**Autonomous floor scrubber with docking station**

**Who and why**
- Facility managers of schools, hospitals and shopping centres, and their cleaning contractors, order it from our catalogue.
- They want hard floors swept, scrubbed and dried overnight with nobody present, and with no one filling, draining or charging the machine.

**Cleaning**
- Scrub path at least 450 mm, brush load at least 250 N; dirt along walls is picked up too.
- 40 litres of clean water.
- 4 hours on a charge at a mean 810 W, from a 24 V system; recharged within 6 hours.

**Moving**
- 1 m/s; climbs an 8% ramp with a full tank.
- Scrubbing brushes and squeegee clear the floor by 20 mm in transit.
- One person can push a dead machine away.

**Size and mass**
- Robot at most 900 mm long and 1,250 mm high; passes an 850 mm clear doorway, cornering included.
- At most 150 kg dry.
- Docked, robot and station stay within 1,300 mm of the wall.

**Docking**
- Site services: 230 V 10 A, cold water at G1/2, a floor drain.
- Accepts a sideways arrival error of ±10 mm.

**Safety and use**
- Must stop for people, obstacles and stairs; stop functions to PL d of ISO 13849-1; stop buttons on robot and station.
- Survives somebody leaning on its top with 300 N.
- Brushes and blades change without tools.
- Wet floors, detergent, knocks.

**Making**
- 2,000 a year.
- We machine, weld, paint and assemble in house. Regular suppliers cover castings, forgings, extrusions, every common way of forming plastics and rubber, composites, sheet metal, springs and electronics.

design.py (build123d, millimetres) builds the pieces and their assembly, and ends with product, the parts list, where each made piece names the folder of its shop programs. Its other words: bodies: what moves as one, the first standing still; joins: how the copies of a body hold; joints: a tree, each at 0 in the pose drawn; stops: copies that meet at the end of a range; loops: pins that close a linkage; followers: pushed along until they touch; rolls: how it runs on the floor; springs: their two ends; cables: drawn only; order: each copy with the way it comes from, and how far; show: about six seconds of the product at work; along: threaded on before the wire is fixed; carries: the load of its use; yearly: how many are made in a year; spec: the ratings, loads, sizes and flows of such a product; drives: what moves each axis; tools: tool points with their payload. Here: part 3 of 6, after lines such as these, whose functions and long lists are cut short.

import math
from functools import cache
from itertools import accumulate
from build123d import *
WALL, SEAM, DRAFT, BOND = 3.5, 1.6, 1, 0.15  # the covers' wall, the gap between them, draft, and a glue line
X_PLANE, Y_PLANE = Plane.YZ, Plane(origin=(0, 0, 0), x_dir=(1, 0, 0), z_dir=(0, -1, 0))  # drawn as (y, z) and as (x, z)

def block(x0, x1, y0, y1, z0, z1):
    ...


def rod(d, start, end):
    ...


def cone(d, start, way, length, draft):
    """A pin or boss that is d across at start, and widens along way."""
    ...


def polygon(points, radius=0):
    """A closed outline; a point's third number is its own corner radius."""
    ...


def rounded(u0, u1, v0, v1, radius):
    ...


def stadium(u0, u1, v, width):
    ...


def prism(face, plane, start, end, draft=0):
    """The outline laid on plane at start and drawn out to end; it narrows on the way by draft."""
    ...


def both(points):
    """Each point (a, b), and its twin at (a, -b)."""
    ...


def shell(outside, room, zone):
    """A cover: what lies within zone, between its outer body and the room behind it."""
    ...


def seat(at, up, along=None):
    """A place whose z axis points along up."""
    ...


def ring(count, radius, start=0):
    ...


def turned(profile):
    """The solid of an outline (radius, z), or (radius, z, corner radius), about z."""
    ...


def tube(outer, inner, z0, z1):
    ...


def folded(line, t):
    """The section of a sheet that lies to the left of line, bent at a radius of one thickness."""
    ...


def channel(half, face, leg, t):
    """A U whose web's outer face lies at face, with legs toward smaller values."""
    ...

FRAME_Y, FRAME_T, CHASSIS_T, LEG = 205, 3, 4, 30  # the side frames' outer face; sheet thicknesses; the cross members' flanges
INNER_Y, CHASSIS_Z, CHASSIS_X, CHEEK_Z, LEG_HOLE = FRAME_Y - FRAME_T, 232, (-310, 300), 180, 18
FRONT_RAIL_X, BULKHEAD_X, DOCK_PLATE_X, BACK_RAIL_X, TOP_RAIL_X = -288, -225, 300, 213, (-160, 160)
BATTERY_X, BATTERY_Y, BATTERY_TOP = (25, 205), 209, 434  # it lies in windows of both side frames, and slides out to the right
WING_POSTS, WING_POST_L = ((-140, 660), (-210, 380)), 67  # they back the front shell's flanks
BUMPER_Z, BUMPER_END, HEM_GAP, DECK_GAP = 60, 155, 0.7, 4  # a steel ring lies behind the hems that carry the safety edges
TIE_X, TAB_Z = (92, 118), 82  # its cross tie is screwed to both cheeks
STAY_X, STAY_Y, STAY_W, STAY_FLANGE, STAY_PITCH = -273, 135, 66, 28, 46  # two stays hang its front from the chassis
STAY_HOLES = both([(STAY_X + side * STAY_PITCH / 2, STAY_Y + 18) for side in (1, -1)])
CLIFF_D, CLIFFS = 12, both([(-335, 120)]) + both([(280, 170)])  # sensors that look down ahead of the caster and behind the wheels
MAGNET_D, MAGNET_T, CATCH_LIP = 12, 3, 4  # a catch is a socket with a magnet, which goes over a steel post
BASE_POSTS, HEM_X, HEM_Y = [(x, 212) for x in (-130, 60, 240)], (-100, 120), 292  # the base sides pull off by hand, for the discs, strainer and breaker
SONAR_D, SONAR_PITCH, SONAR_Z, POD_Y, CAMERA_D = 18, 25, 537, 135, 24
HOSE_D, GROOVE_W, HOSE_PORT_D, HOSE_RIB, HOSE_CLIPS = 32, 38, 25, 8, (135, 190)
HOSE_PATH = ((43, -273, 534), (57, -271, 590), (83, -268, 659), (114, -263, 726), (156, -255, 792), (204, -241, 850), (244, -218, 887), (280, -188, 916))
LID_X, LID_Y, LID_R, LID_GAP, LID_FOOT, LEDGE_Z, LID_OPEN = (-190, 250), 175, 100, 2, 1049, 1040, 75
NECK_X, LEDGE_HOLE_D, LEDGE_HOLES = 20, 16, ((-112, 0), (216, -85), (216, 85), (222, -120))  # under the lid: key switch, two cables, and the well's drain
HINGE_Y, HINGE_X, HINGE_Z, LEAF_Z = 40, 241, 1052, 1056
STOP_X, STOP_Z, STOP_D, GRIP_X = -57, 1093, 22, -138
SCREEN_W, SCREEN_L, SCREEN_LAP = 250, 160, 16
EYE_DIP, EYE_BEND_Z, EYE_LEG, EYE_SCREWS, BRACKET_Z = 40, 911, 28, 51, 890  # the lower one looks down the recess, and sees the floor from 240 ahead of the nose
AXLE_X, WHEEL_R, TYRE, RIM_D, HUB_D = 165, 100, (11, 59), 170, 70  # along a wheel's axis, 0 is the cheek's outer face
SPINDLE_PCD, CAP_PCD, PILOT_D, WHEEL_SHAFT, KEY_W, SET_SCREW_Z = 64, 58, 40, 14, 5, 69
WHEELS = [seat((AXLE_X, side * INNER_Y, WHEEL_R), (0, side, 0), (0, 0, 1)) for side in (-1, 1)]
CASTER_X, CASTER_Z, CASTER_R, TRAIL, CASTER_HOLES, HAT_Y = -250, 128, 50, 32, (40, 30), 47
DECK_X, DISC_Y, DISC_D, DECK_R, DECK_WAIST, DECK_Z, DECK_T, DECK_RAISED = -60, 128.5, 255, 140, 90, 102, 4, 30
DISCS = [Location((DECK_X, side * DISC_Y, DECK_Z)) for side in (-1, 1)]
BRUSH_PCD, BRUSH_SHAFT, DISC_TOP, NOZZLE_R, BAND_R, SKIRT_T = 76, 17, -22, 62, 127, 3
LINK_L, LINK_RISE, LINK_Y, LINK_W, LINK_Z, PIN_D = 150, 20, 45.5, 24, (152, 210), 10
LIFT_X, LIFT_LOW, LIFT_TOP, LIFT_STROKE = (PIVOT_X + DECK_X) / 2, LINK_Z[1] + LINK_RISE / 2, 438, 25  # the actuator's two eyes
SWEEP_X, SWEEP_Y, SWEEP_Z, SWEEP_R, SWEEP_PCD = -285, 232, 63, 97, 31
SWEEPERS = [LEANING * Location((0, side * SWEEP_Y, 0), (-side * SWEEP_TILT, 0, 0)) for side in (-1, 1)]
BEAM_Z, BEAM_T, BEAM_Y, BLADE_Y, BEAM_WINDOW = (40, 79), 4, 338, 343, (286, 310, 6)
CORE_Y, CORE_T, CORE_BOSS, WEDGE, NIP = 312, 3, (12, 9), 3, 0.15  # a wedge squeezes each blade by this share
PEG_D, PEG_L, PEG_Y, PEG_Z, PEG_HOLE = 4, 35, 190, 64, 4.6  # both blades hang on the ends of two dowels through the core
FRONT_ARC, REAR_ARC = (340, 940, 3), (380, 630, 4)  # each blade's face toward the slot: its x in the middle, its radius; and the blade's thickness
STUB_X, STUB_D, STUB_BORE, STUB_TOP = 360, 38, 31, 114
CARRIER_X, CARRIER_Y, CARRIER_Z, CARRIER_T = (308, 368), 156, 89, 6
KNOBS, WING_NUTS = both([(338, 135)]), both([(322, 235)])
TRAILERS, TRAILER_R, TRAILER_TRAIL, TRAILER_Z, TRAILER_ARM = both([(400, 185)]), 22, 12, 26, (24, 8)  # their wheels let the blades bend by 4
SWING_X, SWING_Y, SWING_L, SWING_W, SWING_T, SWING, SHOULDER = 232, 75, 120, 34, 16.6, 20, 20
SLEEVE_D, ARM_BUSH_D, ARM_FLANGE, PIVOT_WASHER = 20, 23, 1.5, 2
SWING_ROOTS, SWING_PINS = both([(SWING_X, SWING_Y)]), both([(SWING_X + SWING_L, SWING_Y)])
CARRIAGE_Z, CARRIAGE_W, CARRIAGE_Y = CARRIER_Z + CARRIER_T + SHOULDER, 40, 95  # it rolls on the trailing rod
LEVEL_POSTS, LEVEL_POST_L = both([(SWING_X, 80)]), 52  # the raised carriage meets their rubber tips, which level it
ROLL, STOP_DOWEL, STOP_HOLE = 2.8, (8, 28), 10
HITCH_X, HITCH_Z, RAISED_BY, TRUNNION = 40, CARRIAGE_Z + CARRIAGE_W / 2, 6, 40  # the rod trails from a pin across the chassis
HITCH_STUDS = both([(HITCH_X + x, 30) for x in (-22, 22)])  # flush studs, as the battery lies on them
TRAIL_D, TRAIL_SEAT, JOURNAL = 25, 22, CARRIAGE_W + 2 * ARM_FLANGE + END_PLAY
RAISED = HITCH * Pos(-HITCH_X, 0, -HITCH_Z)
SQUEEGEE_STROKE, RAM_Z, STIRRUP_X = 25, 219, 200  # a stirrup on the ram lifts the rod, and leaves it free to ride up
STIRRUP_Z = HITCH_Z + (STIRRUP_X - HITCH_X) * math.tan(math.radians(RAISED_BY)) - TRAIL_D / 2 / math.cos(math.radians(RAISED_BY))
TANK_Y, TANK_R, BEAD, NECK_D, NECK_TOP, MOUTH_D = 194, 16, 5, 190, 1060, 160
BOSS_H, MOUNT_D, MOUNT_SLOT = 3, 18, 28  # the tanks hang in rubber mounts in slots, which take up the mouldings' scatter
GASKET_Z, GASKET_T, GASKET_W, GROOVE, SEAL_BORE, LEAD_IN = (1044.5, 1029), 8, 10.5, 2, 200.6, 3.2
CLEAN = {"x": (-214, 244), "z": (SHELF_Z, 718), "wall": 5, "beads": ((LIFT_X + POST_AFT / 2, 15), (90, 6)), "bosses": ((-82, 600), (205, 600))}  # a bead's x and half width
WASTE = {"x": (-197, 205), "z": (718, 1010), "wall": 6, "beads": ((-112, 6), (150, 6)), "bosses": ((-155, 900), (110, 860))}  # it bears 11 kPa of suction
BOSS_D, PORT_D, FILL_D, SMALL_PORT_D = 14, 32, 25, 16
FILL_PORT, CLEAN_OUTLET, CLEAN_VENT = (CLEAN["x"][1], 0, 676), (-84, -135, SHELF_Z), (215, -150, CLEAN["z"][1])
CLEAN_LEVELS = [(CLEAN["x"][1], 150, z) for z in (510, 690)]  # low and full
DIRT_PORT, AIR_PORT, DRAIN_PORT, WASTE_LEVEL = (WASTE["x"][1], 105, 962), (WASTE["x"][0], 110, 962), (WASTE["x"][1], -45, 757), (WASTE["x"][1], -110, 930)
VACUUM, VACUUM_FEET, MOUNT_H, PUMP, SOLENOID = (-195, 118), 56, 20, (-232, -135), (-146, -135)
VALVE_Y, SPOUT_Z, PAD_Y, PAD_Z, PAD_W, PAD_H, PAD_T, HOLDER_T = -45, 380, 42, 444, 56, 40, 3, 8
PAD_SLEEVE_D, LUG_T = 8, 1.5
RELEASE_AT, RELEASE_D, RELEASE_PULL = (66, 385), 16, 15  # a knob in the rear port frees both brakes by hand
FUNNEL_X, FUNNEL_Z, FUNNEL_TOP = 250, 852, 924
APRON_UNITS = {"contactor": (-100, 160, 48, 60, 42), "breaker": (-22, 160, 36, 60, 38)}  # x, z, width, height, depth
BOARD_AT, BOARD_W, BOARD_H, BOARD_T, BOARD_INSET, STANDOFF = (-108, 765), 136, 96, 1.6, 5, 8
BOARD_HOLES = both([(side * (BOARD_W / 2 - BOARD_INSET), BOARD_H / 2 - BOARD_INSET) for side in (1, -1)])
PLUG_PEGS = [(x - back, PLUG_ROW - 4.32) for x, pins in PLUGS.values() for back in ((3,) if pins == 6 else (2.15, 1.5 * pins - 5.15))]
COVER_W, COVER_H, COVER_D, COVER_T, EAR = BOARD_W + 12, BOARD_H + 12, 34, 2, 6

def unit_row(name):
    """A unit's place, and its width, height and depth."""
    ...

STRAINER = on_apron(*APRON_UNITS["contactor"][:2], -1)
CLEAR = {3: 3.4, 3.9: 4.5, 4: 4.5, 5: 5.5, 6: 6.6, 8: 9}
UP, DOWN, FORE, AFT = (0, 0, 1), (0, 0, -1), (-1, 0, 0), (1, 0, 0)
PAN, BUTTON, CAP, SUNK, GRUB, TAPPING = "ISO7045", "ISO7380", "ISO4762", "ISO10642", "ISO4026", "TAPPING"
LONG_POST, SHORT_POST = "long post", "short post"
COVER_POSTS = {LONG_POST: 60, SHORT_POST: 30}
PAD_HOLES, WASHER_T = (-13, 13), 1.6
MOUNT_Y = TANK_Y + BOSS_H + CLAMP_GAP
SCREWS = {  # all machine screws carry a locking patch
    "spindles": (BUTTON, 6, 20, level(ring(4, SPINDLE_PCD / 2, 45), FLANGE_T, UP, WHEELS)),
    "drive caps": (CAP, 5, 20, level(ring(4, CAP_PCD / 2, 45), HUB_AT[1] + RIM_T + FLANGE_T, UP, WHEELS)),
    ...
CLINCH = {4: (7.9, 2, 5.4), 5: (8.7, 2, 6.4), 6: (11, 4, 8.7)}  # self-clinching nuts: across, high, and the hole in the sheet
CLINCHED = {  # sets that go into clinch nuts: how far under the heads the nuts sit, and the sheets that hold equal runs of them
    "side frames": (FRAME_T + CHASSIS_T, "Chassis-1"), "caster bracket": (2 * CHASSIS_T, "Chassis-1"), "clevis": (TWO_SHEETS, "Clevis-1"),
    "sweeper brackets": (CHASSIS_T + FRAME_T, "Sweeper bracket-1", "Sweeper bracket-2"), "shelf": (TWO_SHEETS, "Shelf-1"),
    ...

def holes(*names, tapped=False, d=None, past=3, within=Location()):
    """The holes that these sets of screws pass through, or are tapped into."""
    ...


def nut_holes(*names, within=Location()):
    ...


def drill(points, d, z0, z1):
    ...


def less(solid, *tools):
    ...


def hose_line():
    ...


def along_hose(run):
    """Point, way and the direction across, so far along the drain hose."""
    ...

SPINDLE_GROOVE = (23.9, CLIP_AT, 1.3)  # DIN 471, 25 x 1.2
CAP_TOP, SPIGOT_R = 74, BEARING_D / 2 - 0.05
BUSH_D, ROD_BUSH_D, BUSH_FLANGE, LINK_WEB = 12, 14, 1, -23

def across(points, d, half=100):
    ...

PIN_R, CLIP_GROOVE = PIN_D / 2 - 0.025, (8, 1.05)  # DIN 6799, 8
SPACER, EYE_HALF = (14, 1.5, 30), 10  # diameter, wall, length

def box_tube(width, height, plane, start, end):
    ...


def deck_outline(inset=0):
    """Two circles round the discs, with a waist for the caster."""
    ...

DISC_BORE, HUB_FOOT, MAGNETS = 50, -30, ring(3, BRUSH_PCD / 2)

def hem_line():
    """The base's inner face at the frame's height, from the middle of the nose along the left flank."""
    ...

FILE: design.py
def make_bumper_frame():
    left, cheek, swivel = hem_line(), INNER_Y - CHASSIS_T, CASTER_R + TRAIL + 4
    line, bend, tyre = [(x, -y) for x, y in left[:0:-1]] + left, cheek - 3 * CHASSIS_T, (INNER_Y + TYRE[0] - 4, INNER_Y + TYRE[1] + 5)
    brush_bay = [(SWEEP_X - 42, bend, 10), (DECK_X, bend, 0), (DECK_X, SWEEP_Y + 30, 0), (SWEEP_X - 13, SWEEP_Y + 30, 22), (SWEEP_X - 42, SWEEP_Y - 7, 12)]
    wheel_bay = [(TIE_X[1], bend, 0), (TIE_X[0] - 4, bend, 2), (TIE_X[0] - 10, cheek + 2, 4), (AXLE_X - WHEEL_R + 3, tyre[0] + 4, 6), (AXLE_X - WHEEL_R + 3, tyre[1], 8), (BUMPER_END + 10, tyre[1], 0)]
    with BuildPart() as frame:
        with BuildSketch(Plane.XY.offset(BUMPER_Z)):
            with BuildLine():
                for k in range(0, len(line) - 1, 2):
                    ThreePointArc(*line[k:k + 3])
                Line(line[-1], line[0])
            make_face()
            with Locations((DECK_X, 0)):
                add(deck_outline(-DECK_GAP), mode=Mode.SUBTRACT)
            add([stadium(CASTER_X - swivel, DECK_X + DECK_R + DECK_GAP, 0, 2 * swivel), rounded(DECK_X, DECK_X + DECK_R + DECK_GAP, -DISC_Y, DISC_Y, 0)], mode=Mode.SUBTRACT)
            add(polygon([(x, -y, r) for x, y, r in wheel_bay[::-1]] + wheel_bay), mode=Mode.SUBTRACT)
            for side in (1, -1):
                add(polygon([(x, side * y, r) for x, y, r in brush_bay]), mode=Mode.SUBTRACT)
                add([rounded(x - 12, x + 12, *sorted((side * HEM_Y, side * 320)), 2) for x in HEM_X], mode=Mode.SUBTRACT)
        extrude(amount=CHASSIS_T)
        add(prism(folded([(-cheek, TAB_Z + 12), (-cheek, BUMPER_Z), (cheek, BUMPER_Z), (cheek, TAB_Z + 12)], CHASSIS_T), X_PLANE, *TIE_X))
        add(holes("bumper stays", "bumper tabs") + drill(CLIFFS[:2], CLIFF_D + 0.5, BUMPER_Z - 1, BUMPER_Z + 5), mode=Mode.SUBTRACT)
    return frame.part


def make_bumper_stay():
    """Built for the right side; its twin is the same piece turned about z."""
    top, foot, lip, here = CHASSIS_Z - CHASSIS_T, BUMPER_Z + CHASSIS_T, STAY_Y + STAY_FLANGE, Pos(STAY_X, 0, 0)
    with BuildPart() as stay:
        add(prism(folded([(lip, top), (STAY_Y, top), (STAY_Y, foot), (lip, foot)], CHASSIS_T), X_PLANE, -STAY_W / 2, STAY_W / 2))
        add(nut_holes("bumper stays", within=here) + drill([(x - STAY_X, y) for x, y in STAY_HOLES], CLEAR[6], top - 5, top + 1), mode=Mode.SUBTRACT)
    return stay.part


# ---------------------------------------------------------------- squeegee
def arc_x(arc, out, y):
    """The x at y of a curve that lies out behind a blade's face."""
    x, r, _ = arc
    return x - r + math.sqrt((r + out) ** 2 - y * y)


def crescent(front, rear, half):
    """The area between the two blades' curves, moved out by front and rear."""
    with BuildSketch() as area:
        with BuildLine():
            fore, aft = ([(arc_x(arc, out, y), y) for y in (-half, 0, half)] for arc, out in ((FRONT_ARC, -front), (REAR_ARC, rear)))
            ThreePointArc(*fore)
            Line(fore[2], aft[2])
            ThreePointArc(*aft[::-1])
            Line(aft[0], fore[0])
        make_face()
    face = area.face()
    return face if face.normal_at().Z > 0 else -face


def blade_pegs():
    """The middle of each dowel, with z across the slot, as square to both blades as it can be."""
    places = []
    for y in (PEG_Y, -PEG_Y):
        middle = Vector(sum(arc_x(arc, 0, y) for arc in (FRONT_ARC, REAR_ARC)) / 2, y, PEG_Z)
        places.append(seat(middle, sum(((middle - Vector(x - r, 0, PEG_Z)).normalized() for x, r, _ in (FRONT_ARC, REAR_ARC)), Vector()), UP))
    return places


def beam_windows(z0, z1):
    """A slot in the web near each tip, which the core closes from below."""
    ends = [[Vector((arc_x(FRONT_ARC, 0, y) + arc_x(REAR_ARC, 0, y)) / 2, side * y, 0) for y in BEAM_WINDOW[:2]] for side in (1, -1)]
    return [prism(stadium(0, (b - a).length, 0, BEAM_WINDOW[2]), Plane(a, b - a, UP), z0, z1, -DRAFT) for a, b in ends]


def beam_form():
    (low, top), front, rear, half = BEAM_Z, FRONT_ARC[2], REAR_ARC[2], TRAILER_ARM[0] / 2
    lugs = [(296, 315, *sorted((side * (BEAM_Y - 1), side * (BEAM_Y - 30)))) for side in (1, -1)]
    with BuildPart() as outside:
        add(prism(crescent(front + BEAM_T, rear + BEAM_T, BEAM_Y), Plane.XY, top, low, -DRAFT))
        add([prism(rounded(x0 - 6, x1, y0, y1, 3), Plane.XY, top - 1, low, -DRAFT) for x0, x1, y0, y1 in lugs])
        add([prism(stadium(arc_x(REAR_ARC, 0, y) - 2 * half, x + half, y, 2 * half), Plane.XY, top, low, -DRAFT) for x, y in TRAILERS])
        add([cone(STUB_D, (STUB_X, 0, STUB_TOP), DOWN, STUB_TOP - top + 1, 0.5)] + [cone(16, (x, y, CARRIER_Z), DOWN, CARRIER_Z - top + 1, 2) for x, y in KNOBS])
    pockets = [prism(polygon([(x1 - 3, y0 + 3), (x1 - 3, y1 - 3), *[(arc_x(REAR_ARC, rear + BEAM_T + 1, y), y) for y in (y1 - 3, y0 + 3)]], 1), Plane.XY, top - 5, low - 1, -DRAFT) for _, x1, y0, y1 in lugs]
    pockets += [prism(polygon([(x + 20, y - 20), (x + 20, y + 20), *[(arc_x(REAR_ARC, rear + BEAM_T + 2, v), v) for v in (y + 20, y - 20)]]), Plane.XY, top - TRAILER_ARM[1], low - 1, -DRAFT) for x, y in TRAILERS]
    with BuildPart() as room:
        add(prism(crescent(front, rear, BEAM_Y + 3), Plane.XY, top - BEAM_T, low - 1, -DRAFT))
        add([cone(STUB_BORE, (STUB_X, 0, STUB_TOP + 1), DOWN, STUB_TOP - top + 8, 0.5), *pockets, *beam_windows(top + 1, top - BEAM_T - 1)])
        add([cone(6, (x, y, CARRIER_Z + 1), DOWN, 17, 1) for x, y in KNOBS] + [cone(CLEAR[6], (x, y, top + 1), DOWN, 7, 1) for x, y in WING_NUTS])
    return outside.part, room.part, block(250, 430, -360, 360, low, 130)


def make_squeegee_beam():
    with BuildPart() as beam:
        add(shell(*beam_form()))
        add(drill(KNOBS + TRAILERS, 8, BEAM_Z[1] - 10, CARRIER_Z + 1), mode=Mode.SUBTRACT)
    return beam.part


def core_form():
    top, low = BEAM_Z[1] - BEAM_T, BEAM_Z[0]
    front, rear = ((top - low) * math.tan(math.radians(DRAFT)) + NIP * arc[2] for arc in (FRONT_ARC, REAR_ARC))
    outside = less(prism(crescent(front, rear, CORE_Y), Plane.XY, low, top, WEDGE), cone(STUB_BORE, (STUB_X, 0, top - CORE_T - 1), UP, 6, 1))
    with BuildPart() as room:
        add(prism(crescent(front - CORE_T, rear - CORE_T, CORE_Y - CORE_T), Plane.XY, low - 1, top - CORE_T, WEDGE))
        add([cone(CORE_BOSS[0], (x, y, top - CORE_BOSS[1]), UP, CORE_BOSS[1], 2) for x, y in WING_NUTS], mode=Mode.SUBTRACT)
        add([cone(4.2, (x, y, top + 1), DOWN, CORE_BOSS[1] + 2, 1) for x, y in WING_NUTS])
    return outside, room.part, block(250, 400, -330, 330, low, 90)


def make_squeegee_core():
    with BuildPart() as core:
        add(shell(*core_form()))
        add(holes("core", tapped=True, within=RAISED) + [at * rod(PEG_D, (0, 0, -PEG_L / 2), (0, 0, PEG_L / 2)) for at in blade_pegs()], mode=Mode.SUBTRACT)
    return core.part


BLADE_H, NOTCH, NOTCH_PITCH = BEAM_Z[1] - BEAM_T, (5, 9), 70


def blade_layout(front):
    """A blade's inner radius, thickness, half angle, and the angles of its holes and of its notches."""
    x, r, t = FRONT_ARC if front else REAR_ARC
    ends = [(at * Pos(0, 0, (PEG_L / 2 - 1) * (-1 if front else 1))).position for at in blade_pegs()]
    angles = [math.degrees(math.atan2(end.Y, end.X - x + r)) for end in ends]
    return r - t * front, t, math.degrees(math.asin(BLADE_Y / r)), angles, [math.degrees(k * NOTCH_PITCH / r) for k in range(-4, 5)] * front


def blade(front):
    inner, t, half, angles, notches = blade_layout(front)
    with BuildPart() as strip:
        with BuildSketch(Y_PLANE.rotated((0, 0, -half))):
            add(rounded(inner, inner + t, 0, BLADE_H, 0))
        revolve(axis=Axis.Z, revolution_arc=2 * half)
        add([Rot(0, 0, a) * rod(PEG_HOLE, (inner - 2, 0, PEG_Z), (inner + 6, 0, PEG_Z)) for a in angles], mode=Mode.SUBTRACT)
        for a in notches:
            add(Rot(0, 0, a) * block(inner - 2, inner + 6, -NOTCH[0] / 2, NOTCH[0] / 2, -1, NOTCH[1]), mode=Mode.SUBTRACT)
    return strip.part


def make_front_blade():  # its notches let the water in
    return blade(True)


def make_rear_blade():
    return blade(False)


BUFFER_D, BUFFER_AHEAD = 10, 14
BUFFERS = both([(SWING_X + SWING_L - BUFFER_AHEAD, SWING_Y - ((SWING_W + BUFFER_D) / 2 + BUFFER_AHEAD * math.sin(math.radians(SWING))) / math.cos(math.radians(SWING)))])


def make_squeegee_carrier():  # its slots are open to the rear: a beam that snags slips out from under the hand-tight knobs
    slots = [(x, y, CLEAR[8]) for x, y in KNOBS] + [(STUB_X, 0, STUB_D + 4)]
    with BuildPart() as plate:
        with BuildSketch():
            add(rounded(*CARRIER_X, -CARRIER_Y, CARRIER_Y, 10))
            add([stadium(x - width / 2, CARRIER_X[1] + width, y, width) for x, y, width in slots], mode=Mode.SUBTRACT)
            with Locations(*SWING_PINS):
                Circle(CLEAR[8] / 2, mode=Mode.SUBTRACT)
            with Locations(*BUFFERS):
                Circle(2, mode=Mode.SUBTRACT)
        extrude(amount=CARRIER_T)
    return plate.part


def make_swing_arm():
    with BuildPart() as arm:
        with BuildSketch():
            add(stadium(-SWING_W / 2, SWING_L + SWING_W / 2, 0, SWING_W))
            with Locations((0, 0), (SWING_L, 0)):
                Circle(ARM_BUSH_D / 2, mode=Mode.SUBTRACT)
        extrude(amount=SWING_T)
    return arm.part


SLEEVE_R, SLEEVE_BORE = SLEEVE_D / 2 - 0.025, 8.5
SLEEVE = [(SLEEVE_BORE / 2, 0), (SLEEVE_R - 0.5, 0), (SLEEVE_R, 0.5), (SLEEVE_R, SHOULDER - 0.5), (SLEEVE_R - 0.5, SHOULDER), (SLEEVE_BORE / 2, SHOULDER)]


def make_pivot_sleeve():
    with BuildPart() as sleeve:
        add(turned(SLEEVE))
    return sleeve.part


def make_carriage():
    with BuildPart() as carriage:
        add(box_tube(CARRIAGE_W, CARRIAGE_W, Y_PLANE, -CARRIAGE_Y, CARRIAGE_Y))
        add([rod(ARM_BUSH_D, (-CARRIAGE_W, 0, 0), (CARRIAGE_W, 0, 0)), *drill(both([(0, SWING_Y)]), CLEAR[8], -CARRIAGE_W, 0), *drill([(0, 0)], STOP_HOLE, -CARRIAGE_W, 0)], mode=Mode.SUBTRACT)
    return carriage.part


ROLL_AT, TRAIL_TAP, STOP_SEAT, PIN_CLEAR = SWING_X - HITCH_X, (8, 18), 7.97, 10.5  # along the rod, 0 is the hitch pin, which passes through it
SEAT_TIGHT, TRAIL_END = TRAIL_SEAT / 2 + 0.025, ROLL_AT + JOURNAL / 2
TRAIL_ROD = [(0, -TRUNNION / 2), (SEAT_TIGHT - 1, -TRUNNION / 2), (SEAT_TIGHT, 1 - TRUNNION / 2), (SEAT_TIGHT, TRUNNION / 2), (TRAIL_D / 2, TRUNNION / 2),
             (TRAIL_D / 2, TRAIL_END - JOURNAL), (SLEEVE_R, TRAIL_END - JOURNAL), (SLEEVE_R, TRAIL_END - 0.6), (SLEEVE_R - 0.6, TRAIL_END), (0, TRAIL_END)]


def make_carriage_rod():
    with BuildPart() as trailing:
        add(turned(TRAIL_ROD))
        add([*across([(0, 0)], PIN_CLEAR), rod(STOP_SEAT, (-TRAIL_D, 0, ROLL_AT), (TRAIL_D, 0, ROLL_AT)), *drill([(0, 0)], TRAIL_TAP[0], TRAIL_END - TRAIL_TAP[1], TRAIL_END + 1)], mode=Mode.SUBTRACT)
    return trailing.part


def make_trunnion():
    with BuildPart() as trunnion:
        Box(TRUNNION, 2 * LINK_Y, TRUNNION)
        add(rod(TRAIL_SEAT, (-TRUNNION, 0, 0), (TRUNNION, 0, 0)), mode=Mode.SUBTRACT)
        add(across([(0, 0)], BUSH_D), mode=Mode.SUBTRACT)
    return trunnion.part


def make_hitch_bracket():
    top = CHASSIS_Z - CHASSIS_T
    half = [(34, top + 1, 0), (34, top - 20, 20), (16, HITCH_Z - 15, 12)]
    with BuildPart() as bracket:
        add(prism(channel(HAT_Y + CHASSIS_T, top, top - HITCH_Z + 20, CHASSIS_T), X_PLANE, HITCH_X - 40, HITCH_X + 40))
        add(prism(polygon([(HITCH_X + x, z, r) for x, z, r in half] + [(HITCH_X - x, z, r) for x, z, r in half[::-1]]), Y_PLANE, -60, 60), mode=Mode.INTERSECT)
        add(drill(HITCH_STUDS, CLEAR[6], top - 5, top + 1) + across([(HITCH_X, HITCH_Z)], PIN_D), mode=Mode.SUBTRACT)
    return bracket.part


def make_lift_stirrup():
    width = TRAIL_D + 1
    with BuildPart() as stirrup:
        add(prism(folded([(SWING_X + 13, RAM_Z), (STIRRUP_X, RAM_Z), (STIRRUP_X, STIRRUP_Z - 10)], FRAME_T), Y_PLANE, -22, 22))
        add(prism(stadium(STIRRUP_Z, STIRRUP_Z + width + SQUEEGEE_STROKE, 0, width), Plane((0, 0, 0), UP, AFT), STIRRUP_X - 1, STIRRUP_X + 5), mode=Mode.SUBTRACT)
        add(holes("stirrup"), mode=Mode.SUBTRACT)
    return stirrup.part

# ---------------------------------------------------------------- tanks and small mouldings
def tank_body(tank, out):
    """A rounded box with two stiffening beads round it, grown by out."""
    (x0, x1), (z0, z1) = tank["x"], tank["z"]

    def section(x, inset):
        return X_PLANE.offset(x) * rounded(inset - TANK_Y - out, TANK_Y + out - inset, z0 - out + inset, z1 + out - inset, TANK_R + out - inset)

    with BuildPart() as body:
        add(block(x0 - out, x1 + out, -TANK_Y - out, TANK_Y + out, z0 - out, z1 + out))
        fillet(body.edges(), TANK_R + out)
        for x, half in tank["beads"]:
            floor = half - out * math.tan(math.radians(15))
            rim = floor + (BEAD + 1) / math.tan(math.radians(30))
            waist = Solid.make_loft([section(x + dx, inset).outer_wire() for dx, inset in ((-rim, -1), (-floor, BEAD), (floor, BEAD), (rim, -1))], ruled=True)
            add(block(x - rim, x + rim, -210, 210, z0 - 10, z1 + 10).cut(waist), mode=Mode.SUBTRACT)
        if tank is WASTE:
            r = NECK_D / 2 + out
            grooves = [point for z in GASKET_Z[::-1] for point in ((r, z - 1), (r - GROOVE, z), (r - GROOVE, z + GASKET_T), (r, z + GASKET_T + 1))]
            neck = [*grooves, (r, NECK_TOP, 6)] if out == 0 else [(r, min(GASKET_Z) - 5), (r - GROOVE, min(GASKET_Z) - 1.5), (r - GROOVE, NECK_TOP + out, 1)]
            add(Pos(NECK_X, 0, 0) * turned([(0, z1 - 20), (r + 12, z1 - 20), (r + 12, z1 + out), (r, z1 + out, 4 - out), *neck, (0, NECK_TOP + out)]))
    return body.part


def tank_ports(tank):
    """Each hole that is cut in a tank: its place, the way out, and its size."""
    ports = [((x, side * TANK_Y, z), (0, side, 0), BOSS_D) for side in (-1, 1) for x, z in tank["bosses"]]
    if tank is CLEAN:
        return ports + [(FILL_PORT, AFT, FILL_D), (CLEAN_OUTLET, DOWN, SMALL_PORT_D), (CLEAN_VENT, UP, SMALL_PORT_D), *[(at, AFT, SMALL_PORT_D) for at in CLEAN_LEVELS]]
    return ports + [(DIRT_PORT, AFT, PORT_D), (AIR_PORT, FORE, PORT_D), (DRAIN_PORT, AFT, PORT_D), (WASTE_LEVEL, AFT, SMALL_PORT_D)]


def hollow_tank(tank):
    with BuildPart() as vessel:
        add(tank_body(tank, 0))
        add(tank_body(tank, -tank["wall"]), mode=Mode.SUBTRACT)
        add([rod(d, Vector(at) + Vector(way), Vector(at) - Vector(way) * 8) for at, way, d in tank_ports(tank)], mode=Mode.SUBTRACT)
        if tank is WASTE:
            add(drill([(NECK_X, 0)], MOUTH_D, NECK_TOP - 8, NECK_TOP + 1), mode=Mode.SUBTRACT)
    return vessel.part


def make_clean_tank():
    return hollow_tank(CLEAN)


def make_waste_tank():
    return hollow_tank(WASTE)


GASKET_BORE, CAP_SKIRT, CAP_T = NECK_D - 2 * GROOVE - 0.6, 19, 3
GASKET_D = GASKET_BORE + 2 * GASKET_W


def cap_form():
    """It rests on the neck; its flared skirt rides over the foam ring and squeezes it by three tenths. Two dents make its grip."""
    r, knee = SEAL_BORE / 2, 4 - CAP_SKIRT

    def dents(out):
        return [prism(stadium(-40 - out, 40 + out, y, 28 + 2 * out), Plane.XY, -14 - out, CAP_T + 1, -4) for y in (-24, 24)]

    outside = turned([(0, -CAP_SKIRT), (r + LEAD_IN + 2.2, -CAP_SKIRT), (r + LEAD_IN + 2.1, 2.5 - CAP_SKIRT), (r + CAP_T + 0.3, knee + 2), (r + CAP_T, CAP_T, 4), (0, CAP_T)])
    room = turned([(0, -CAP_SKIRT - 1), (r + LEAD_IN * 1.2, -CAP_SKIRT - 1), (r + 0.2, knee), (r, 0), (0, 0)])
    return less(outside, dents(0)), less(room, dents(CAP_T)), block(-120, 120, -120, 120, -CAP_SKIRT, 30)


def make_tank_cap():
    return shell(*cap_form())


def make_cap_gasket():
    with BuildPart() as gasket:
        add(tube(GASKET_D, GASKET_BORE, 0, GASKET_T))
    return gasket.part


FUNNEL_H, FUNNEL_EAR = FUNNEL_TOP - FUNNEL_Z, 48


def funnel_bore():
    return turned([(0, -30), (10.3, -30), (11, 6), (29, FUNNEL_H), (0, FUNNEL_H)])


def make_fill_funnel():
    with BuildPart() as funnel:
        add(turned([(0, -30), (12.5, -30), (13, 0), (13, 6), (31, FUNNEL_H), (0, FUNNEL_H)]))
        add(prism(stadium(-FUNNEL_EAR, FUNNEL_EAR, 0, 34), Plane((0, 0, 0), (0, 1, 0), UP), 0, 2))
        add(funnel_bore(), mode=Mode.SUBTRACT)
        add(drill(both([(0, 40)]), CLEAR[4], -1, 3), mode=Mode.SUBTRACT)
    return funnel.part


def board_cover_form():
    w, h = COVER_W / 2, COVER_H / 2
    with BuildPart() as outside:
        add(prism(rounded(-w, w, -h, h, 6), Plane.XY, 0, COVER_D, DRAFT))
        fillet(outside.faces().sort_by(Axis.Z)[-1].edges(), 4)
        add(prism(rounded(-w - 2 * EAR, w + 2 * EAR, -9, 9, 4), Plane.XY, 0, COVER_T))
        add(drill([(side * (w + EAR), 0) for side in (1, -1)], CLEAR[4], -1, 3), mode=Mode.SUBTRACT)
    with BuildPart() as room:
        add(prism(rounded(COVER_T - w, w - COVER_T, COVER_T - h, h - COVER_T, 4), Plane.XY, -1, COVER_D - COVER_T, DRAFT))
        add(prism(rounded(8 - w, w - 8, -h - 3, 8 - h, 1), Plane.XY, -1, 24, 3))  # the leads leave downward
    return outside.part, room.part, block(-100, 100, -70, 70, 0, 50)


def make_board_cover():
    return shell(*board_cover_form())


def make_control_board():
    with BuildPart() as board:
        with BuildSketch():
            Rectangle(BOARD_W, BOARD_H)
            with Locations(*BOARD_HOLES):
                Circle(1.6, mode=Mode.SUBTRACT)
            with Locations(*PLUG_PEGS):
                Circle(1.5, mode=Mode.SUBTRACT)
        extrude(amount=BOARD_T)
    return board.part


def make_pad_holder():
    with BuildPart() as holder:
        add(prism(rounded(-95, 95, PAD_Z - 30, PAD_Z + 30, 10), X_PLANE, DOCK_PLATE_X, DOCK_PLATE_X + HOLDER_T))
        add(holes("pad holder") + holes("pads", d=PAD_SLEEVE_D + 0.2), mode=Mode.SUBTRACT)
    return holder.part


SINK_D = 9  # ISO 10642, M4


def make_charge_pad():
    with BuildPart() as pad:
        with BuildSketch():
            RectangleRounded(PAD_W, PAD_H, 4)
        extrude(amount=PAD_T)
        with Locations(*[(y, 0, PAD_T) for y in PAD_HOLES]):
            CounterSinkHole(CLEAR[4] / 2, SINK_D / 2, counter_sink_angle=90)
    return pad.part


# ---------------------------------------------------------------- standard parts
HEADS = {CAP: "Cap screw", BUTTON: "Button screw", PAN: "Pan screw", SUNK: "Countersunk screw", GRUB: "Set screw", TAPPING: "Tapping screw",
         LONG_POST: "Long cover post", SHORT_POST: "Short cover post"}
HEAD_SIZES = {CAP: {4: (7, 4, 3), 5: (8.5, 5, 4), 6: (10, 6, 5), 8: (13, 8, 6)}, BUTTON: {5: (9.5, 2.75, 3), 6: (10.5, 3.3, 4)},
              PAN: {3: (5.6, 2.4, 0), 4: (8, 3.1, 0)}, SUNK: {4: (SINK_D, 0, 2.5)}, TAPPING: {3.9: (7.4, 3.2, 0)}}  # across, high, key
PITCH = {3: 0.5, 4: 0.7, 5: 0.8, 6: 1, 8: 1.25, 10: 1.5}


def hexagon(flats, z0, z1):
    return prism(polygon(ring(6, flats / math.sqrt(3))), Plane.XY, z0, z1)


def unit(solids, *cuts):
    """A bought unit, drawn by its outside."""
    with BuildPart() as part:
        for solid in solids:
            add(solid)
        if cuts:
            add(list(cuts), mode=Mode.SUBTRACT)
    return part.part


def disc(d, z0, z1, edge=0):
    return turned([(0, z0), (d / 2, z0), (d / 2, z1, edge), (0, z1)])


def slab(u, v, z0, z1, radius=3):
    return prism(rounded(-u / 2, u / 2, -v / 2, v / 2, radius), Plane.XY, z0, z1)


@cache
def screw(standard, d, length):
    if standard in COVER_POSTS:
        return unit([disc(d, -length, 0), hexagon(MAGNET_D + 1, 0, 8), disc(MAGNET_D, 8, COVER_POSTS[standard], 0.8)])
    if standard == GRUB:
        return unit([turned([(0, -length), (d / 2 - 0.6, -length), (d / 2, 0.6 - length), (d / 2, 0), (0, 0)])], hexagon(d / 2, -3, 1))
    across, high, key = HEAD_SIZES[standard][d]
    r, point = across / 2, (3.1, 0.4) if standard == TAPPING else (0.5, d / 2 - 0.5)
    head = {CAP: [(d / 2, 0), (r, 0), (r, 0.9 * high), (0.9 * r, high)], BUTTON: [(d / 2, 0), (r, 0), (r, 0.15 * high), (0.8 * r, 0.65 * high), (0.45 * r, high)],
            SUNK: [(d / 2, d / 2 - r), (r, 0)]}.get(standard, [(d / 2, 0), (r, 0), (r, 0.45 * high), (0.6 * r, high)])
    drive = [hexagon(key, 0.45 * high - 1.8 * (standard == SUNK), high + 1)] if key else [block(-u, u, -v, v, 0.4 * high, high + 1) for u, v in ((0.5 * r, 0.45), (0.45, 0.5 * r))]
    return unit([turned([(0, -length), (point[1], -length), (d / 2, point[0] - length), *head, (0, high)])], *drive)


def screw_seats(*kind):
    return [(name, at) for name, row in SCREWS.items() if row[:3] == kind for at in row[3]]


def screwed(*kind):
    return [at * screw(*kind) for _, at in screw_seats(*kind)]


def screw_title(standard, d, length):
    return f"{HEADS[standard]} {'M' * (standard != TAPPING)}{d}x{length}"


def screws(*names):
    """The copies that make up these sets."""
    return [f"{screw_title(*SCREWS[name][:3])}-{k}" for name in names for k, (owner, _) in enumerate(screw_seats(*SCREWS[name][:3]), 1) if owner == name]


def thread(d, start, end, male=False, pitch=None):
    return {"male": male, "d": d, "pitch": pitch or PITCH[d], "from": [round(v, 3) for v in start], "to": [round(v, 3) for v in end]}


def tapped_for(name, grip, count, within=Location()):
    """The threads in a unit that the first screws of this set go into, past grip."""
    _, d, length, seats = SCREWS[name]
    return [thread(d, *[(within.inverse() * at * Pos(0, 0, -z)).position for z in (grip, length + 3)]) for at in seats[:count]]


def nut(d, flats, high):
    return unit([hexagon(flats, 0, high)], disc(d, -1, high + 1))


def lock_nut(d):
    """ISO 7040."""
    flats, high, collar, top = {6: (10, 5.2, 9.4, 7), 8: (13, 6.8, 12, 9.2)}[d]
    return unit([hexagon(flats, 0, high), disc(collar, high, top, 1)], disc(d, -1, top + 1))


@cache
def clinch_nut(d):
    across, high, shank = CLINCH[d]
    return unit([tube(across, d, 0, high), tube(shank, d, -0.9, 0)])


@cache
def clinch_seats(d):
    """The sheet and the place of each clinch nut of this size."""
    return [(hosts[k * len(hosts) // len(seats)], at * seat((0, 0, -grip), DOWN))
            for name, (grip, *hosts) in CLINCHED.items() for _, size, _, seats in [SCREWS[name]] if size == d for k, at in enumerate(seats)]


def clinch_nuts(*hosts):
    """The copies in these sheets, each with its place."""
    return {f"Clinch nut M{d}-{k}": at for d in CLINCH for k, (host, at) in enumerate(clinch_seats(d), 1) if host in hosts}


def bush(bore, outer, length, flange=BUSH_FLANGE):
    """A flanged polymer plain bearing; its flange stands on z = 0."""
    return unit([tube(outer, bore, -length, 0), tube(outer + 4 + 2 * flange, bore, 0, flange)])


def e_clip():
    return unit([tube(16, CLIP_GROOVE[0], 0, 1)], block(0, 9, -3.3, 3.3, -1, 2))


def circlip():
    return unit([tube(30, SPINDLE_GROOVE[0], 0, 1.2)], block(0, 16, -1.5, 1.5, -1, 2))


def washer(bore, outer, t):
    return unit([tube(outer, bore, 0, t)])


# ---------------------------------------------------------------- bought drives
WHEEL_MOTOR_L, BRUSH_MOTOR_L, SWEEP_MOTOR_L = 156, 160, 95


def wheel_gearmotor():
    """Planetary gear, brushless motor, brake and encoder in a row."""
    z = -CHASSIS_T
    steps = [(0, 2), (PILOT_D / 2, 2), (PILOT_D / 2, z), (43, z), (43, z - 52), (45, z - 54), (45, z - 116), (41, z - 118), (41, z - 142), (30, z - 143), (30, z - WHEEL_MOTOR_L), (0, z - WHEEL_MOTOR_L)]
    return unit([turned(steps), block(40, 56, -12, 12, z - 66, z - 36), block(38, 58, -4, 4, z - 134, z - 128)], disc(WHEEL_SHAFT + 0.06, -24.2, 3), *holes("spindles", tapped=True, within=WHEELS[0])[:4])


def wheel_shaft():
    return unit([disc(WHEEL_SHAFT - 0.02, -24, CAP_TOP - 2, 0.6), block(0, WHEEL_SHAFT / 2 + 2, 0.02 - KEY_W / 2, KEY_W / 2 - 0.02, 56, CAP_TOP - 4)])


def release_body():
    """The fixed half of the brake release; two Bowden cables leave its back."""
    return unit([disc(RELEASE_D, -44, 0), hexagon(22, 0, 5)], disc(8.06, -12, 6), disc(12.2, -15 - RELEASE_PULL, -11))


def release_knob():
    return unit([disc(12, -15 - RELEASE_PULL, -11 - RELEASE_PULL), disc(8, -11 - RELEASE_PULL, 20), disc(30, 20, 32, 4)])


def brush_gearmotor():
    z = DECK_T
    steps = [(0, 0.5), (PILOT_D / 2, 0.5), (PILOT_D / 2, z), (47, z), (47, z + 56), (44, z + 60), (44, z + BRUSH_MOTOR_L - 6), (38, z + BRUSH_MOTOR_L), (0, z + BRUSH_MOTOR_L)]
    return unit([turned(steps), slab(26, 26, z + BRUSH_MOTOR_L, z + BRUSH_MOTOR_L + 14)], disc(24.06, 0, 24.2), *holes("brush motors", tapped=True, within=DISCS[0])[:4])


def brush_shaft():
    key = block(0, BRUSH_SHAFT / 2 + 2, 0.02 - KEY_W / 2, KEY_W / 2 - 0.02, HUB_FOOT + 4, -5)
    return unit([disc(24, -2, 24), disc(BRUSH_SHAFT - 0.02, HUB_FOOT + 1, -2), key], disc(8, HUB_FOOT, HUB_FOOT + 18))


DISC_RING, DOG_HOLES = tube(96, 56, DISC_TOP - 2, DISC_TOP), drill(ring(3, BRUSH_PCD / 2, 60), 10.6, -45, -20)


def disc_ring():
    """The steel ring in a disc's back; it clings to the hub's magnets."""
    return unit([DISC_RING], *DOG_HOLES)


def scrub_disc():
    """A tufted disc with a groove and a ring of holes for the water."""
    foot, r = DECK_RAISED - DECK_Z, DISC_D / 2
    back = turned([(DISC_BORE / 2, DISC_TOP), (54, DISC_TOP), (56, DISC_TOP - 8), (68, DISC_TOP - 8), (70, DISC_TOP), (r - 8, DISC_TOP, 4), (r - 8, DISC_TOP - 20), (DISC_BORE / 2, DISC_TOP - 20)])
    bristles = turned([(74, DISC_TOP - 20), (r - 10, DISC_TOP - 20), (r, foot), (72, foot)])
    gaps = [Rot(0, 0, a) * block(70, r + 1, -2, 2, foot - 1, DISC_TOP - 20) for a in range(0, 360, 15)]
    return unit([back, bristles], *gaps, *drill(ring(8, NOZZLE_R), 8, -45, -20), *DOG_HOLES, DISC_RING)


def sweeper_motor():
    z = FRAME_T
    return unit([disc(42, z, z + 36), disc(38, z + 36, z + SWEEP_MOTOR_L, 3)], disc(8.06, 0, 15.2), *holes("sweeper motors", tapped=True, within=SWEEPERS[0])[:4])


def flatted(d, z0, z1):
    return disc(d, z0, z1).cut(block(d / 2 - 1, d, -d, d, z0 - 1, -6))


def sweeper_shaft():
    return unit([flatted(7.98, -21, 15)], tube(9, 7.2, -18, -16))


def side_brush():
    """Five flaring bundles of tufts on a hub with a hair guard; a spring ring in its bore snaps into the shaft's groove."""
    drop, tufts = 48.5, []
    for a in (bundle + k * 9 for bundle in range(15, 375, 72) for k in range(-2, 3)):
        root, tip = (Vector(r * math.cos(math.radians(a)), r * math.sin(math.radians(a)), z) for r, z in ((30, -18), (SWEEP_R, -drop)))
        tufts.append(Solid.make_cone(2, 5.5, (tip - root).length, Plane(root, z_dir=tip - root)))
    return unit([turned([(0, -24), (36, -24), (38, -14), (26, -7), (0, -7)]), tufts], flatted(8.04, -21, -17.9), disc(7.3, -18, -16), flatted(8.04, -16.1, -6.5))


LIFT_L = LIFT_TOP - LIFT_LOW


def eye(z):
    return rod(20, (0, -EYE_HALF, z), (0, EYE_HALF, z))


def deck_actuator():
    """Its top eye is the origin."""
    return unit([eye(0), block(-8, 8, -EYE_HALF, EYE_HALF, -16, 0), disc(36, 50 - LIFT_L, -14), Pos(19, 0, 0) * slab(78, 38, -40, -14, 18), Pos(39, 0, 0) * disc(36, -112, -40)],
                disc(18.1, 40 - LIFT_L, -60), *across([(0, 0)], PIN_D + 0.05))


def deck_ram():
    return unit([eye(-LIFT_L), disc(18, -LIFT_L, -62)], *across([(0, -LIFT_L)], PIN_D + 0.05))


def squeegee_actuator():
    return unit([slab(36, 54, 0, 14, 6), disc(36, 14, 150), Pos(0, 19, 0) * slab(36, 76, 150, 174, 17), Pos(0, 39, 0) * disc(36, 80, 150)],
                disc(20.1, -1, 112), *holes("squeegee actuator", tapped=True, within=Location((SWING_X, 0, CHASSIS_Z))))


def squeegee_ram():
    return unit([disc(20, 0, 122)], disc(8, -1, 16))


def caster_plate():
    seats = both([(side * CASTER_HOLES[0], CASTER_HOLES[1]) for side in (1, -1)])
    return unit([slab(100, 82, -4, 0, 8), disc(64, -12, -4), disc(12, -19, -12), disc(20, -22, -19)], *drill(seats, CLEAR[8], -5, 1))


def caster_fork(crown_d, top, trail, axle_z, gap, t, pin, axle):
    """The swivelling fork of a caster: a crown on its king pin, two legs and the axle."""
    r = crown_d / 2
    leg = polygon([(-0.5 * r, top - 1, 0), (trail - 1.2 * axle, axle_z - 1.2 * axle, axle), (trail + 1.4 * axle, axle_z - 1.2 * axle, axle), (0.6 * r, top - 1, 0)])
    legs = [prism(leg, Y_PLANE, side * gap / 2, side * (gap / 2 + t)) for side in (1, -1)]
    return unit([disc(crown_d, top - 6.6, top), legs, rod(axle, (trail, -gap / 2 - t - 2, axle_z), (trail, gap / 2 + t + 2, axle_z))], disc(pin + 0.1, top - 7, top + 1))


def caster_wheel(r, width, axle):
    w = width / 2
    return unit([turned([(axle / 2 + 0.05, -w - 1.7), (0.25 * r, -w - 1.7), (0.3 * r, -0.4 * w), (0.65 * r, -0.4 * w), (0.7 * r, -w), (r, -w, 0.4 * w), (r, w, 0.4 * w), (0.7 * r, w),
                         (0.65 * r, 0.4 * w), (0.3 * r, 0.4 * w), (0.25 * r, w + 1.7), (axle / 2 + 0.05, w + 1.7)])])


TRAILER_TOP = TRAILER_Z + 34


def trailer_stem():
    return unit([disc(8, TRAILER_TOP + 5, BEAM_Z[1] + 14), hexagon(13, TRAILER_TOP + 0.2, TRAILER_TOP + 5), disc(6, TRAILER_TOP - 6.8, TRAILER_TOP + 1), disc(10, TRAILER_TOP - 9, TRAILER_TOP - 6.8)])


def star_knob():
    return unit([disc(18, 0, 12), disc(38, 12, 24, 3), disc(8, -16, 0)], *drill(ring(5, 23), 16, 11, 25))


def wing_nut():
    wings = prism(polygon([(-5, 2), (-15, 13.8), (-10, 15.6), (0, 7), (10, 15.6), (15, 13.8), (5, 2)]), Y_PLANE, -1.2, 1.2)
    return unit([cone(9.6, (0, 0, 7.8), DOWN, 7.8, 8), wings], disc(6, -1, 17))


def hinge_leaf():
    """The fixed half of a friction hinge; its post stops the lid's rim."""
    y0, y1 = 9, 31
    swung = Location((HINGE_X, 0, HINGE_Z), (0, LID_OPEN, 0)) * block(-12, 30, -40, 40, LID_FOOT - HINGE_Z, 30)
    post = block(HINGE_X - 9, HINGE_X, y0, y1 - 10, LEDGE_Z, HINGE_Z - 1).cut(swung & block(0, 400, -50, 50, 0, HINGE_Z - 3))
    return unit([block(196, HINGE_X - 6, y0, y1, LEDGE_Z, LEDGE_Z + 3), post, rod(7, (HINGE_X, y0, HINGE_Z), (HINGE_X, y1 - 10, HINGE_Z)), rod(4, (HINGE_X, -8, HINGE_Z), (HINGE_X, y0, HINGE_Z))],
                *drill([(at.position.X, at.position.Y - HINGE_Y) for at in SCREWS["hinges"][3][::2]], CLEAR[3.9], LEDGE_Z - 1, LEDGE_Z + 4))


def hinge_flap():
    return unit([block(196, HINGE_X, -8, 8.8, LEAF_Z - 4, LEAF_Z - 0.6), block(196, 228, -8, 8.8, LEAF_Z - 1, LEAF_Z), rod(7, (HINGE_X, -8, HINGE_Z), (HINGE_X, 8.8, HINGE_Z))],
                *across([(HINGE_X, HINGE_Z)], 4.04), *drill([(at.position.X, 0) for at in SCREWS["lid"][3][::2]], 4, LEAF_Z - 5, LEAF_Z + 1))


# ---------------------------------------------------------------- bought water parts
def pipe(d, bore, *points):
    """Straight runs of pipe through these points, with round knees."""
    def solid(size, past):
        ends = [Vector(p) for p in points]
        ends[0], ends[-1] = ends[0] + (ends[0] - ends[1]).normalized() * past, ends[-1] + (ends[-1] - ends[-2]).normalized() * past
        with BuildPart() as run:
            with BuildLine() as path:
                FilletPolyline(*ends, radius=d / 2 + 1) if len(ends) > 2 else Line(*ends)
            with BuildSketch(Plane(ends[0], z_dir=ends[1] - ends[0])):
                Circle(size / 2)
            sweep(path=path.line)
        return run.part
    return solid(d, 0), solid(bore, 1)


def tank_elbow(reach, d=PORT_D):
    """A spin-weld fitting; its barb points along x."""
    outer, bore = pipe(d, d - 6, (0, 0, -22), (0, 0, reach), (36, 0, reach))
    return unit([outer, disc(d + 10, 0, 3)], bore)


def tank_barb():
    return unit([disc(SMALL_PORT_D, -CLEAN["wall"], 0), disc(26, 0, 3), disc(12, 3, 28)], disc(8, -6, 29))


def tank_boss():
    return unit([disc(BOSS_D, -11, 0), disc(26, 0, BOSS_H)], disc(6, -9, BOSS_H + 1))


def tank_mount():
    """A rubber grommet in the side frame; a spacer through it takes the screw's force."""
    r, inner, outer = MOUNT_D / 2, TANK_Y + BOSS_H - FRAME_Y, MOUNT_Y - FRAME_Y
    return unit([turned([(6, inner), (r + 2, inner), (r + 2, -FRAME_T), (r, -FRAME_T), (r, 0), (r + 2, 0), (r + 2, outer), (6, outer)])])


def well_drain():
    return unit([disc(22, 0, 0.8), disc(LEDGE_HOLE_D - 0.1, -8, 0), disc(12, -26, -8)], disc(9, -27, 1))


def level_switch():
    return unit([disc(10, -10, 0), hexagon(22, 0, 8), disc(14, -55, -10)])


def switch_seal():
    """The rubber sleeve on a level switch's stem, as its nut has swollen it."""
    return unit([tube(SMALL_PORT_D + 0.8, 10, -10, 0)])


def strainer_cage(d, length):
    """A round mesh cage that is screwed by hand onto a fitting inside the waste tank."""
    slots = [Rot(0, 0, a) * block(-d, d, -2, 2, 8 - length, -12) for a in range(0, 180, 20)]
    return unit([disc(d, -length, 0)], disc(d - 3, 1.5 - length, -8), disc(PORT_D, -9, 1), *slots)


FLOAT_X, FLOAT_D, FLOAT_SEAT, FLOAT_H = -70, 56, 22, 70  # the ball's seat lies so far above the air port


def float_cage():
    """An upright cage inside the tank: the water lifts its ball onto a seat, from which a duct leads to a union nut."""
    x, foot = FLOAT_X - AIR_PORT[0], FLOAT_SEAT - FLOAT_H
    cage = Pos(x, 0, FLOAT_SEAT) * strainer_cage(FLOAT_D, FLOAT_H)
    duct = prism(stadium(28, x + FLOAT_D / 2, 0, FLOAT_D), Plane.XY, FLOAT_SEAT, FLOAT_SEAT + 14)
    ways = [rod(PORT_D, (13, 0, 0), (23, 0, 0)), rod(26, (22, 0, 0), (56, 0, 0)), rod(26, (56, 0, -13), (56, 0, FLOAT_SEAT + 3)),
            prism(stadium(30, x + FLOAT_D / 2 - 2, 0, FLOAT_D - 4), Plane.XY, FLOAT_SEAT + 1.5, FLOAT_SEAT + 12.5), rod(PORT_D, (x, 0, FLOAT_SEAT - 1), (x, 0, FLOAT_SEAT + 3))]
    return unit([cage, duct, rod(40, (14, 0, 0), (28, 0, 0)), rod(30, (28, 0, 0), (56, 0, 0)), rod(32, (56, 0, -16), (56, 0, FLOAT_SEAT)), Solid.make_sphere(22, Plane((x, 0, foot + 23)))], *ways)


def dip_elbow():
    """It lets the drain draw from the tank's floor; it is 1 under size, and stretches onto the elbow's tail."""
    outer, bore = pipe(PORT_D + 4, PORT_D - 1, (0, 0, -10), (0, 0, -42), (24, 0, -42))
    return unit([outer], bore)


def drain_hose():
    """A corrugated hose with a cuff on its lower end and a cap on the upper."""
    length, sections = hose_line().length - 32, []
    count = 2 * round(length / HOSE_RIB)
    for k in range(count + 1):
        at, way, side = along_hose(length * k / count - 12)
        sections.append(Wire.make_circle(HOSE_D / 2 - 2.5 * (k % 2 and 3 < k < count - 5), Plane(at, side - way * side.dot(way), way)))
    return unit([Solid.make_loft(sections, ruled=True), rod(HOSE_PORT_D - 0.2, HOSE_PATH[0], Vector(HOSE_PATH[0]) + Vector(0, 36, 0))])


HOSE_ELBOW = Vector(HOSE_PATH[0]) + Vector(0, 24, 0)


def hose_elbow():
    knee, end = HOSE_ELBOW + Vector(0, 26, 0), HOSE_ELBOW + Vector(0, 26, -17)
    outer, bore = pipe(29, HOSE_PORT_D - 0.2, HOSE_ELBOW, knee, end)
    return unit([less(outer, bore), Pos(end) * tube(29, 21, -2, 0), Pos(end) * tube(HOSE_PORT_D, 21, -22, -2)])


def hose_clip():
    """A spring clip in the drain hose's recess."""
    return unit([tube(HOSE_D + 3.2, HOSE_D + 0.1, -10, 10)], block(-20, 20, 7, 20, -11, 11))


CUFF_TOP, CUFF_WAY = Vector(STUB_X, 0, STUB_TOP + 20), Vector(-math.cos(math.radians(35)), 0, math.sin(math.radians(35)))
CUFF_KNEE, CUFF_END, CUFF_BORE = CUFF_TOP + CUFF_WAY * 13, CUFF_TOP + CUFF_WAY * 33, 28.5


def suction_cuff():
    outer, _ = pipe(STUB_D + 2, CUFF_BORE, (STUB_X, 0, STUB_TOP), CUFF_TOP, CUFF_KNEE)
    _, bore = pipe(STUB_D + 2, CUFF_BORE, (STUB_X, 0, STUB_TOP), CUFF_TOP, CUFF_END)
    sleeve = [Pos(STUB_X, 0, 0) * part for part in (tube(STUB_D + 8, STUB_D - 1, STUB_TOP - 18, STUB_TOP), disc(STUB_D + 8, STUB_TOP, STUB_TOP + 3))]
    return unit([outer, rod(PORT_D, CUFF_KNEE, CUFF_END), *sleeve], bore)


VACUUM_INLET, EXHAUST_X, EXHAUST_Z, MUFFLER_Y = (-51, 52), 40, 108, 120


def vacuum_motor():
    duct = rod(44, (0, 0, 150), (*VACUUM_INLET, 150))
    return unit([disc(130, 0, 12), disc(96, 12, 80), disc(140, 80, 145, 10), duct, Pos(*VACUUM_INLET, 0) * disc(46, 128, 174, 4), Pos(*VACUUM_INLET, 0) * disc(32, 174, 190), rod(36, (EXHAUST_X, 0, EXHAUST_Z), (EXHAUST_X, 80, EXHAUST_Z))],
                *drill(ring(3, VACUUM_FEET, 60), 6, -1, 10), Pos(*VACUUM_INLET, 0) * disc(26, 150, 191), rod(30, (EXHAUST_X, 58, EXHAUST_Z), (EXHAUST_X, 81, EXHAUST_Z)))


def muffler():
    """It hangs outside the frame, and blows the damp air down at the floor, away from the electrics."""
    return unit([disc(54, -75, 35, 6), rod(42, (0, 0, 0), (0, -51, 0))], rod(36, (0, -52, 0), (0, -40, 0)), rod(30, (0, -41, 0), (0, 0, 0)), disc(32, -76, 20))


def rubber_mount():
    return unit([disc(20, 0, MOUNT_H), disc(6, MOUNT_H, MOUNT_H + 8)], disc(6, -1, 11))


def water_pump():
    return unit([slab(76, 74, 0, 3, 6), block(-30, 30, -14, 14, 3, 12), rod(44, (-48, 0, 28), (12, 0, 28)), Pos(28, 0, 0) * slab(34, 48, 4, 52, 6), rod(10, (44, 0, 26), (56, 0, 26)), Pos(22, 0, 0) * disc(12, 52, 66)],
                *holes("pump", within=Location((*PUMP, CHASSIS_Z))))


def water_strainer():
    """Its head has both spigots and the stop cock; the bowl under it has a drain plug."""
    width = APRON_UNITS["contactor"][2]
    spigots = [rod(12, (x, -44, 22), (x, -30, 22)) for x in (-14, 14)]
    return unit([slab(width + 4 * EAR, 20, 0, 3), block(-width / 2, width / 2, -30, -4, 0, 44), rod(40, (0, -4, 24), (0, 34, 24)), rod(10, (0, 34, 24), (0, 40, 24)), block(-18, -10, -28, -6, 44, 52), spigots],
                *holes("strainer", within=STRAINER))


def solenoid_valve():
    return unit([Pos(0, -7, 0) * slab(48, 36, 0, 3), slab(24, 22, 3, 38), disc(28, 38, 68, 2), rod(10, (-20, 0, 26), (0, 0, 26)), rod(8, (0, 0, 26), (0, 22, 26))],
                *holes("solenoid", within=Location((*SOLENOID, CHASSIS_Z))))


TEE, BARB_Z = (DECK_X - NOZZLE_R, -70), 10


def hose_tee():
    return unit([slab(16, 16, 0, 16), rod(7, (0, -16, BARB_Z), (0, 16, BARB_Z)), rod(7, (-16, 0, BARB_Z), (0, 0, BARB_Z))])


def deck_nozzle():
    return unit([disc(10, -14, 0), disc(14, 0, 16, 2), rod(7, (0, 0, BARB_Z), (0, -16, BARB_Z))], disc(4, -15, 10))


VALVE_X = DOCK_PLATE_X - FRAME_T - 21


def drain_valve():
    """A motorised ball valve, with a branch for the hand hose and a spout that aims at the middle of the station's tray."""
    x, y, z = VALVE_X, VALVE_Y, SPOUT_Z
    return unit([Pos(x, y, 0) * slab(42, 56, z - 26, z + 36, 5), Pos(x, y - 4, 0) * slab(40, 60, z - 76, z - 26, 8), rod(32, (x, y, z + 36), (x, y, z + 50)),
                 rod(25, (x, y, z + 20), (x, y - 42, z + 20)), rod(26, (x, y, z), (348, y, z))],
                rod(20, (x + 10, y, z), (345, y, z)), rod(16, (335, y, z), (335, y + 14, z - 17)), *holes("drain valve", tapped=True))


# ---------------------------------------------------------------- bought electrics
def battery():
    """Its plugs for load and charge lie on the end that is drawn out."""
    plugs = [block(x0, x1, BATTERY_Y, BATTERY_Y + 16, z, 424) for x0, x1, z in ((60, 100, 376), (140, 170, 386))]
    return unit([prism(rounded(*BATTERY_X, CHASSIS_Z, BATTERY_TOP, 10), Y_PLANE, -BATTERY_Y, BATTERY_Y), plugs])


def key_switch():
    return unit([disc(LEDGE_HOLE_D, -24, 0), disc(20, 0, 3, 1), block(-3.5, 3.5, -1, 1, 3, 10), rod(18, (0, -1, 16), (0, 1, 16))])


def wing_post():
    return unit([hexagon(8, 0, WING_POST_L - 10), disc(12, WING_POST_L - 10, WING_POST_L, 3)], disc(4, -1, 8))


def level_post():
    return unit([hexagon(10, 0, LEVEL_POST_L - 10), disc(12, LEVEL_POST_L - 10, LEVEL_POST_L, 3)], disc(5, -1, 10))


def flanged_unit(width, height, depth, fins=False):
    """A cased unit with two ears, and a row of sockets along its lower side."""
    grooves = [block(x - 1.5, x + 1.5, 8 - height / 2, height / 2 + 1, depth - 6, depth + 1) for x in range(10 - width // 2, width // 2 - 6, 8)] * fins
    return unit([slab(width + 4 * EAR, 20, 0, 3), slab(width, height, 0, depth), block(6 - width / 2, width / 2 - 6, -height / 2 - 5, 0, 6, 22)],
                *drill([(side * (width / 2 + EAR), 0) for side in (1, -1)], CLEAR[4], -1, 4), *grooves)


def wall_unit(name):
    place, size = unit_row(name)
    return place * flanged_unit(*size, fins=size[0] > 80)


LUG_BARREL = 24


def charge_lug():
    """It lies across both screws of a pad; its barrel stands beside the nuts."""
    return unit([prism(rounded(-LUG_BARREL - 5, PAD_HOLES[1] + 7, -7, 7, 3), Plane.XY, 0, LUG_T), drill([(-LUG_BARREL, 0)], 7, LUG_T, 10)], *drill([(y, 0) for y in PAD_HOLES], 4.3, -1, 3))


def cliff_sensor():
    return unit([disc(CLIFF_D, -40, 0), hexagon(17, 0, 5)], disc(9, 4, 6))


def depth_camera():
    return unit([slab(114, 14, 0, 3), slab(90, 25, 0, 25, 10)], *drill([(-EYE_SCREWS, 0), (EYE_SCREWS, 0)], CLEAR[4], -1, 4), *drill([(-28, 0), (0, 0), (28, 0)], 11, 23, 26))


def lidar():
    return unit([slab(14, 64, 0, 3), slab(36, 38, 0, 17, 5), disc(34, 17, 36, 4)], *drill(both([(0, 26)]), CLEAR[4], -1, 4))


def barbed_stem(d, length, grip):
    """It snaps into a hole of d; the two barbs lie at grip behind the face."""
    barbs = turned([(d / 2 - 1, -grip), (d / 2 + 0.5, -grip), (d / 2 - 0.2, -grip - 3), (d / 2 - 1, -grip - 3)]) & block(-d, d, -2, 2, -length, 0)
    return [disc(d - 0.1, -length, 0), *barbs.solids()]


def plug_in(d, length, rim, grip):
    """A sensor that snaps into a cover from outside."""
    return unit([*barbed_stem(d, length, grip), disc(d + 2 * rim, 0, 1.6, 0.8)], tube(d - 1, d - 3, 1, 2))


def grommet(d, bore=None):
    """For a hole of d, in a wall of 3 to 4 whose middle is z = 0."""
    r, inner = d / 2, (bore or d - 3) / 2
    return unit([turned([(inner, -3.5), (r + 1.5, -3.5), (r + 1.5, -1.9), (r, -1.9), (r, 1.9), (r + 1.5, 1.9), (r + 1.5, 3.5), (inner, 3.5)])])


def sonar_pod():
    """Two transducers in an oval that stands proud; the pod hides a screw of the front shell."""
    with BuildPart() as pod:
        add(prism(stadium(-13, SONAR_PITCH + 13, 0, 26), Plane.XY, 0, 9, 15))
        fillet(pod.faces().sort_by(Axis.Z)[-1].edges(), 2)
    return unit([pod.part, *barbed_stem(SONAR_D, 20, WALL + 0.4)], *[Pos(x, 0, 0) * tube(16, 14, 8.4, 10) for x in (0, SONAR_PITCH)])


def stop_button():
    return unit([disc(STOP_D, -26, 0), disc(30, 0, 4), disc(20, 4, 9), disc(32, 9, 18, 3)])


def touch_screen():
    return unit([slab(SCREEN_W, SCREEN_L, BOND, 4, 8), slab(SCREEN_W - 2 * SCREEN_LAP - 4, SCREEN_L - 2 * SCREEN_LAP - 4, -12, 1, 5)])
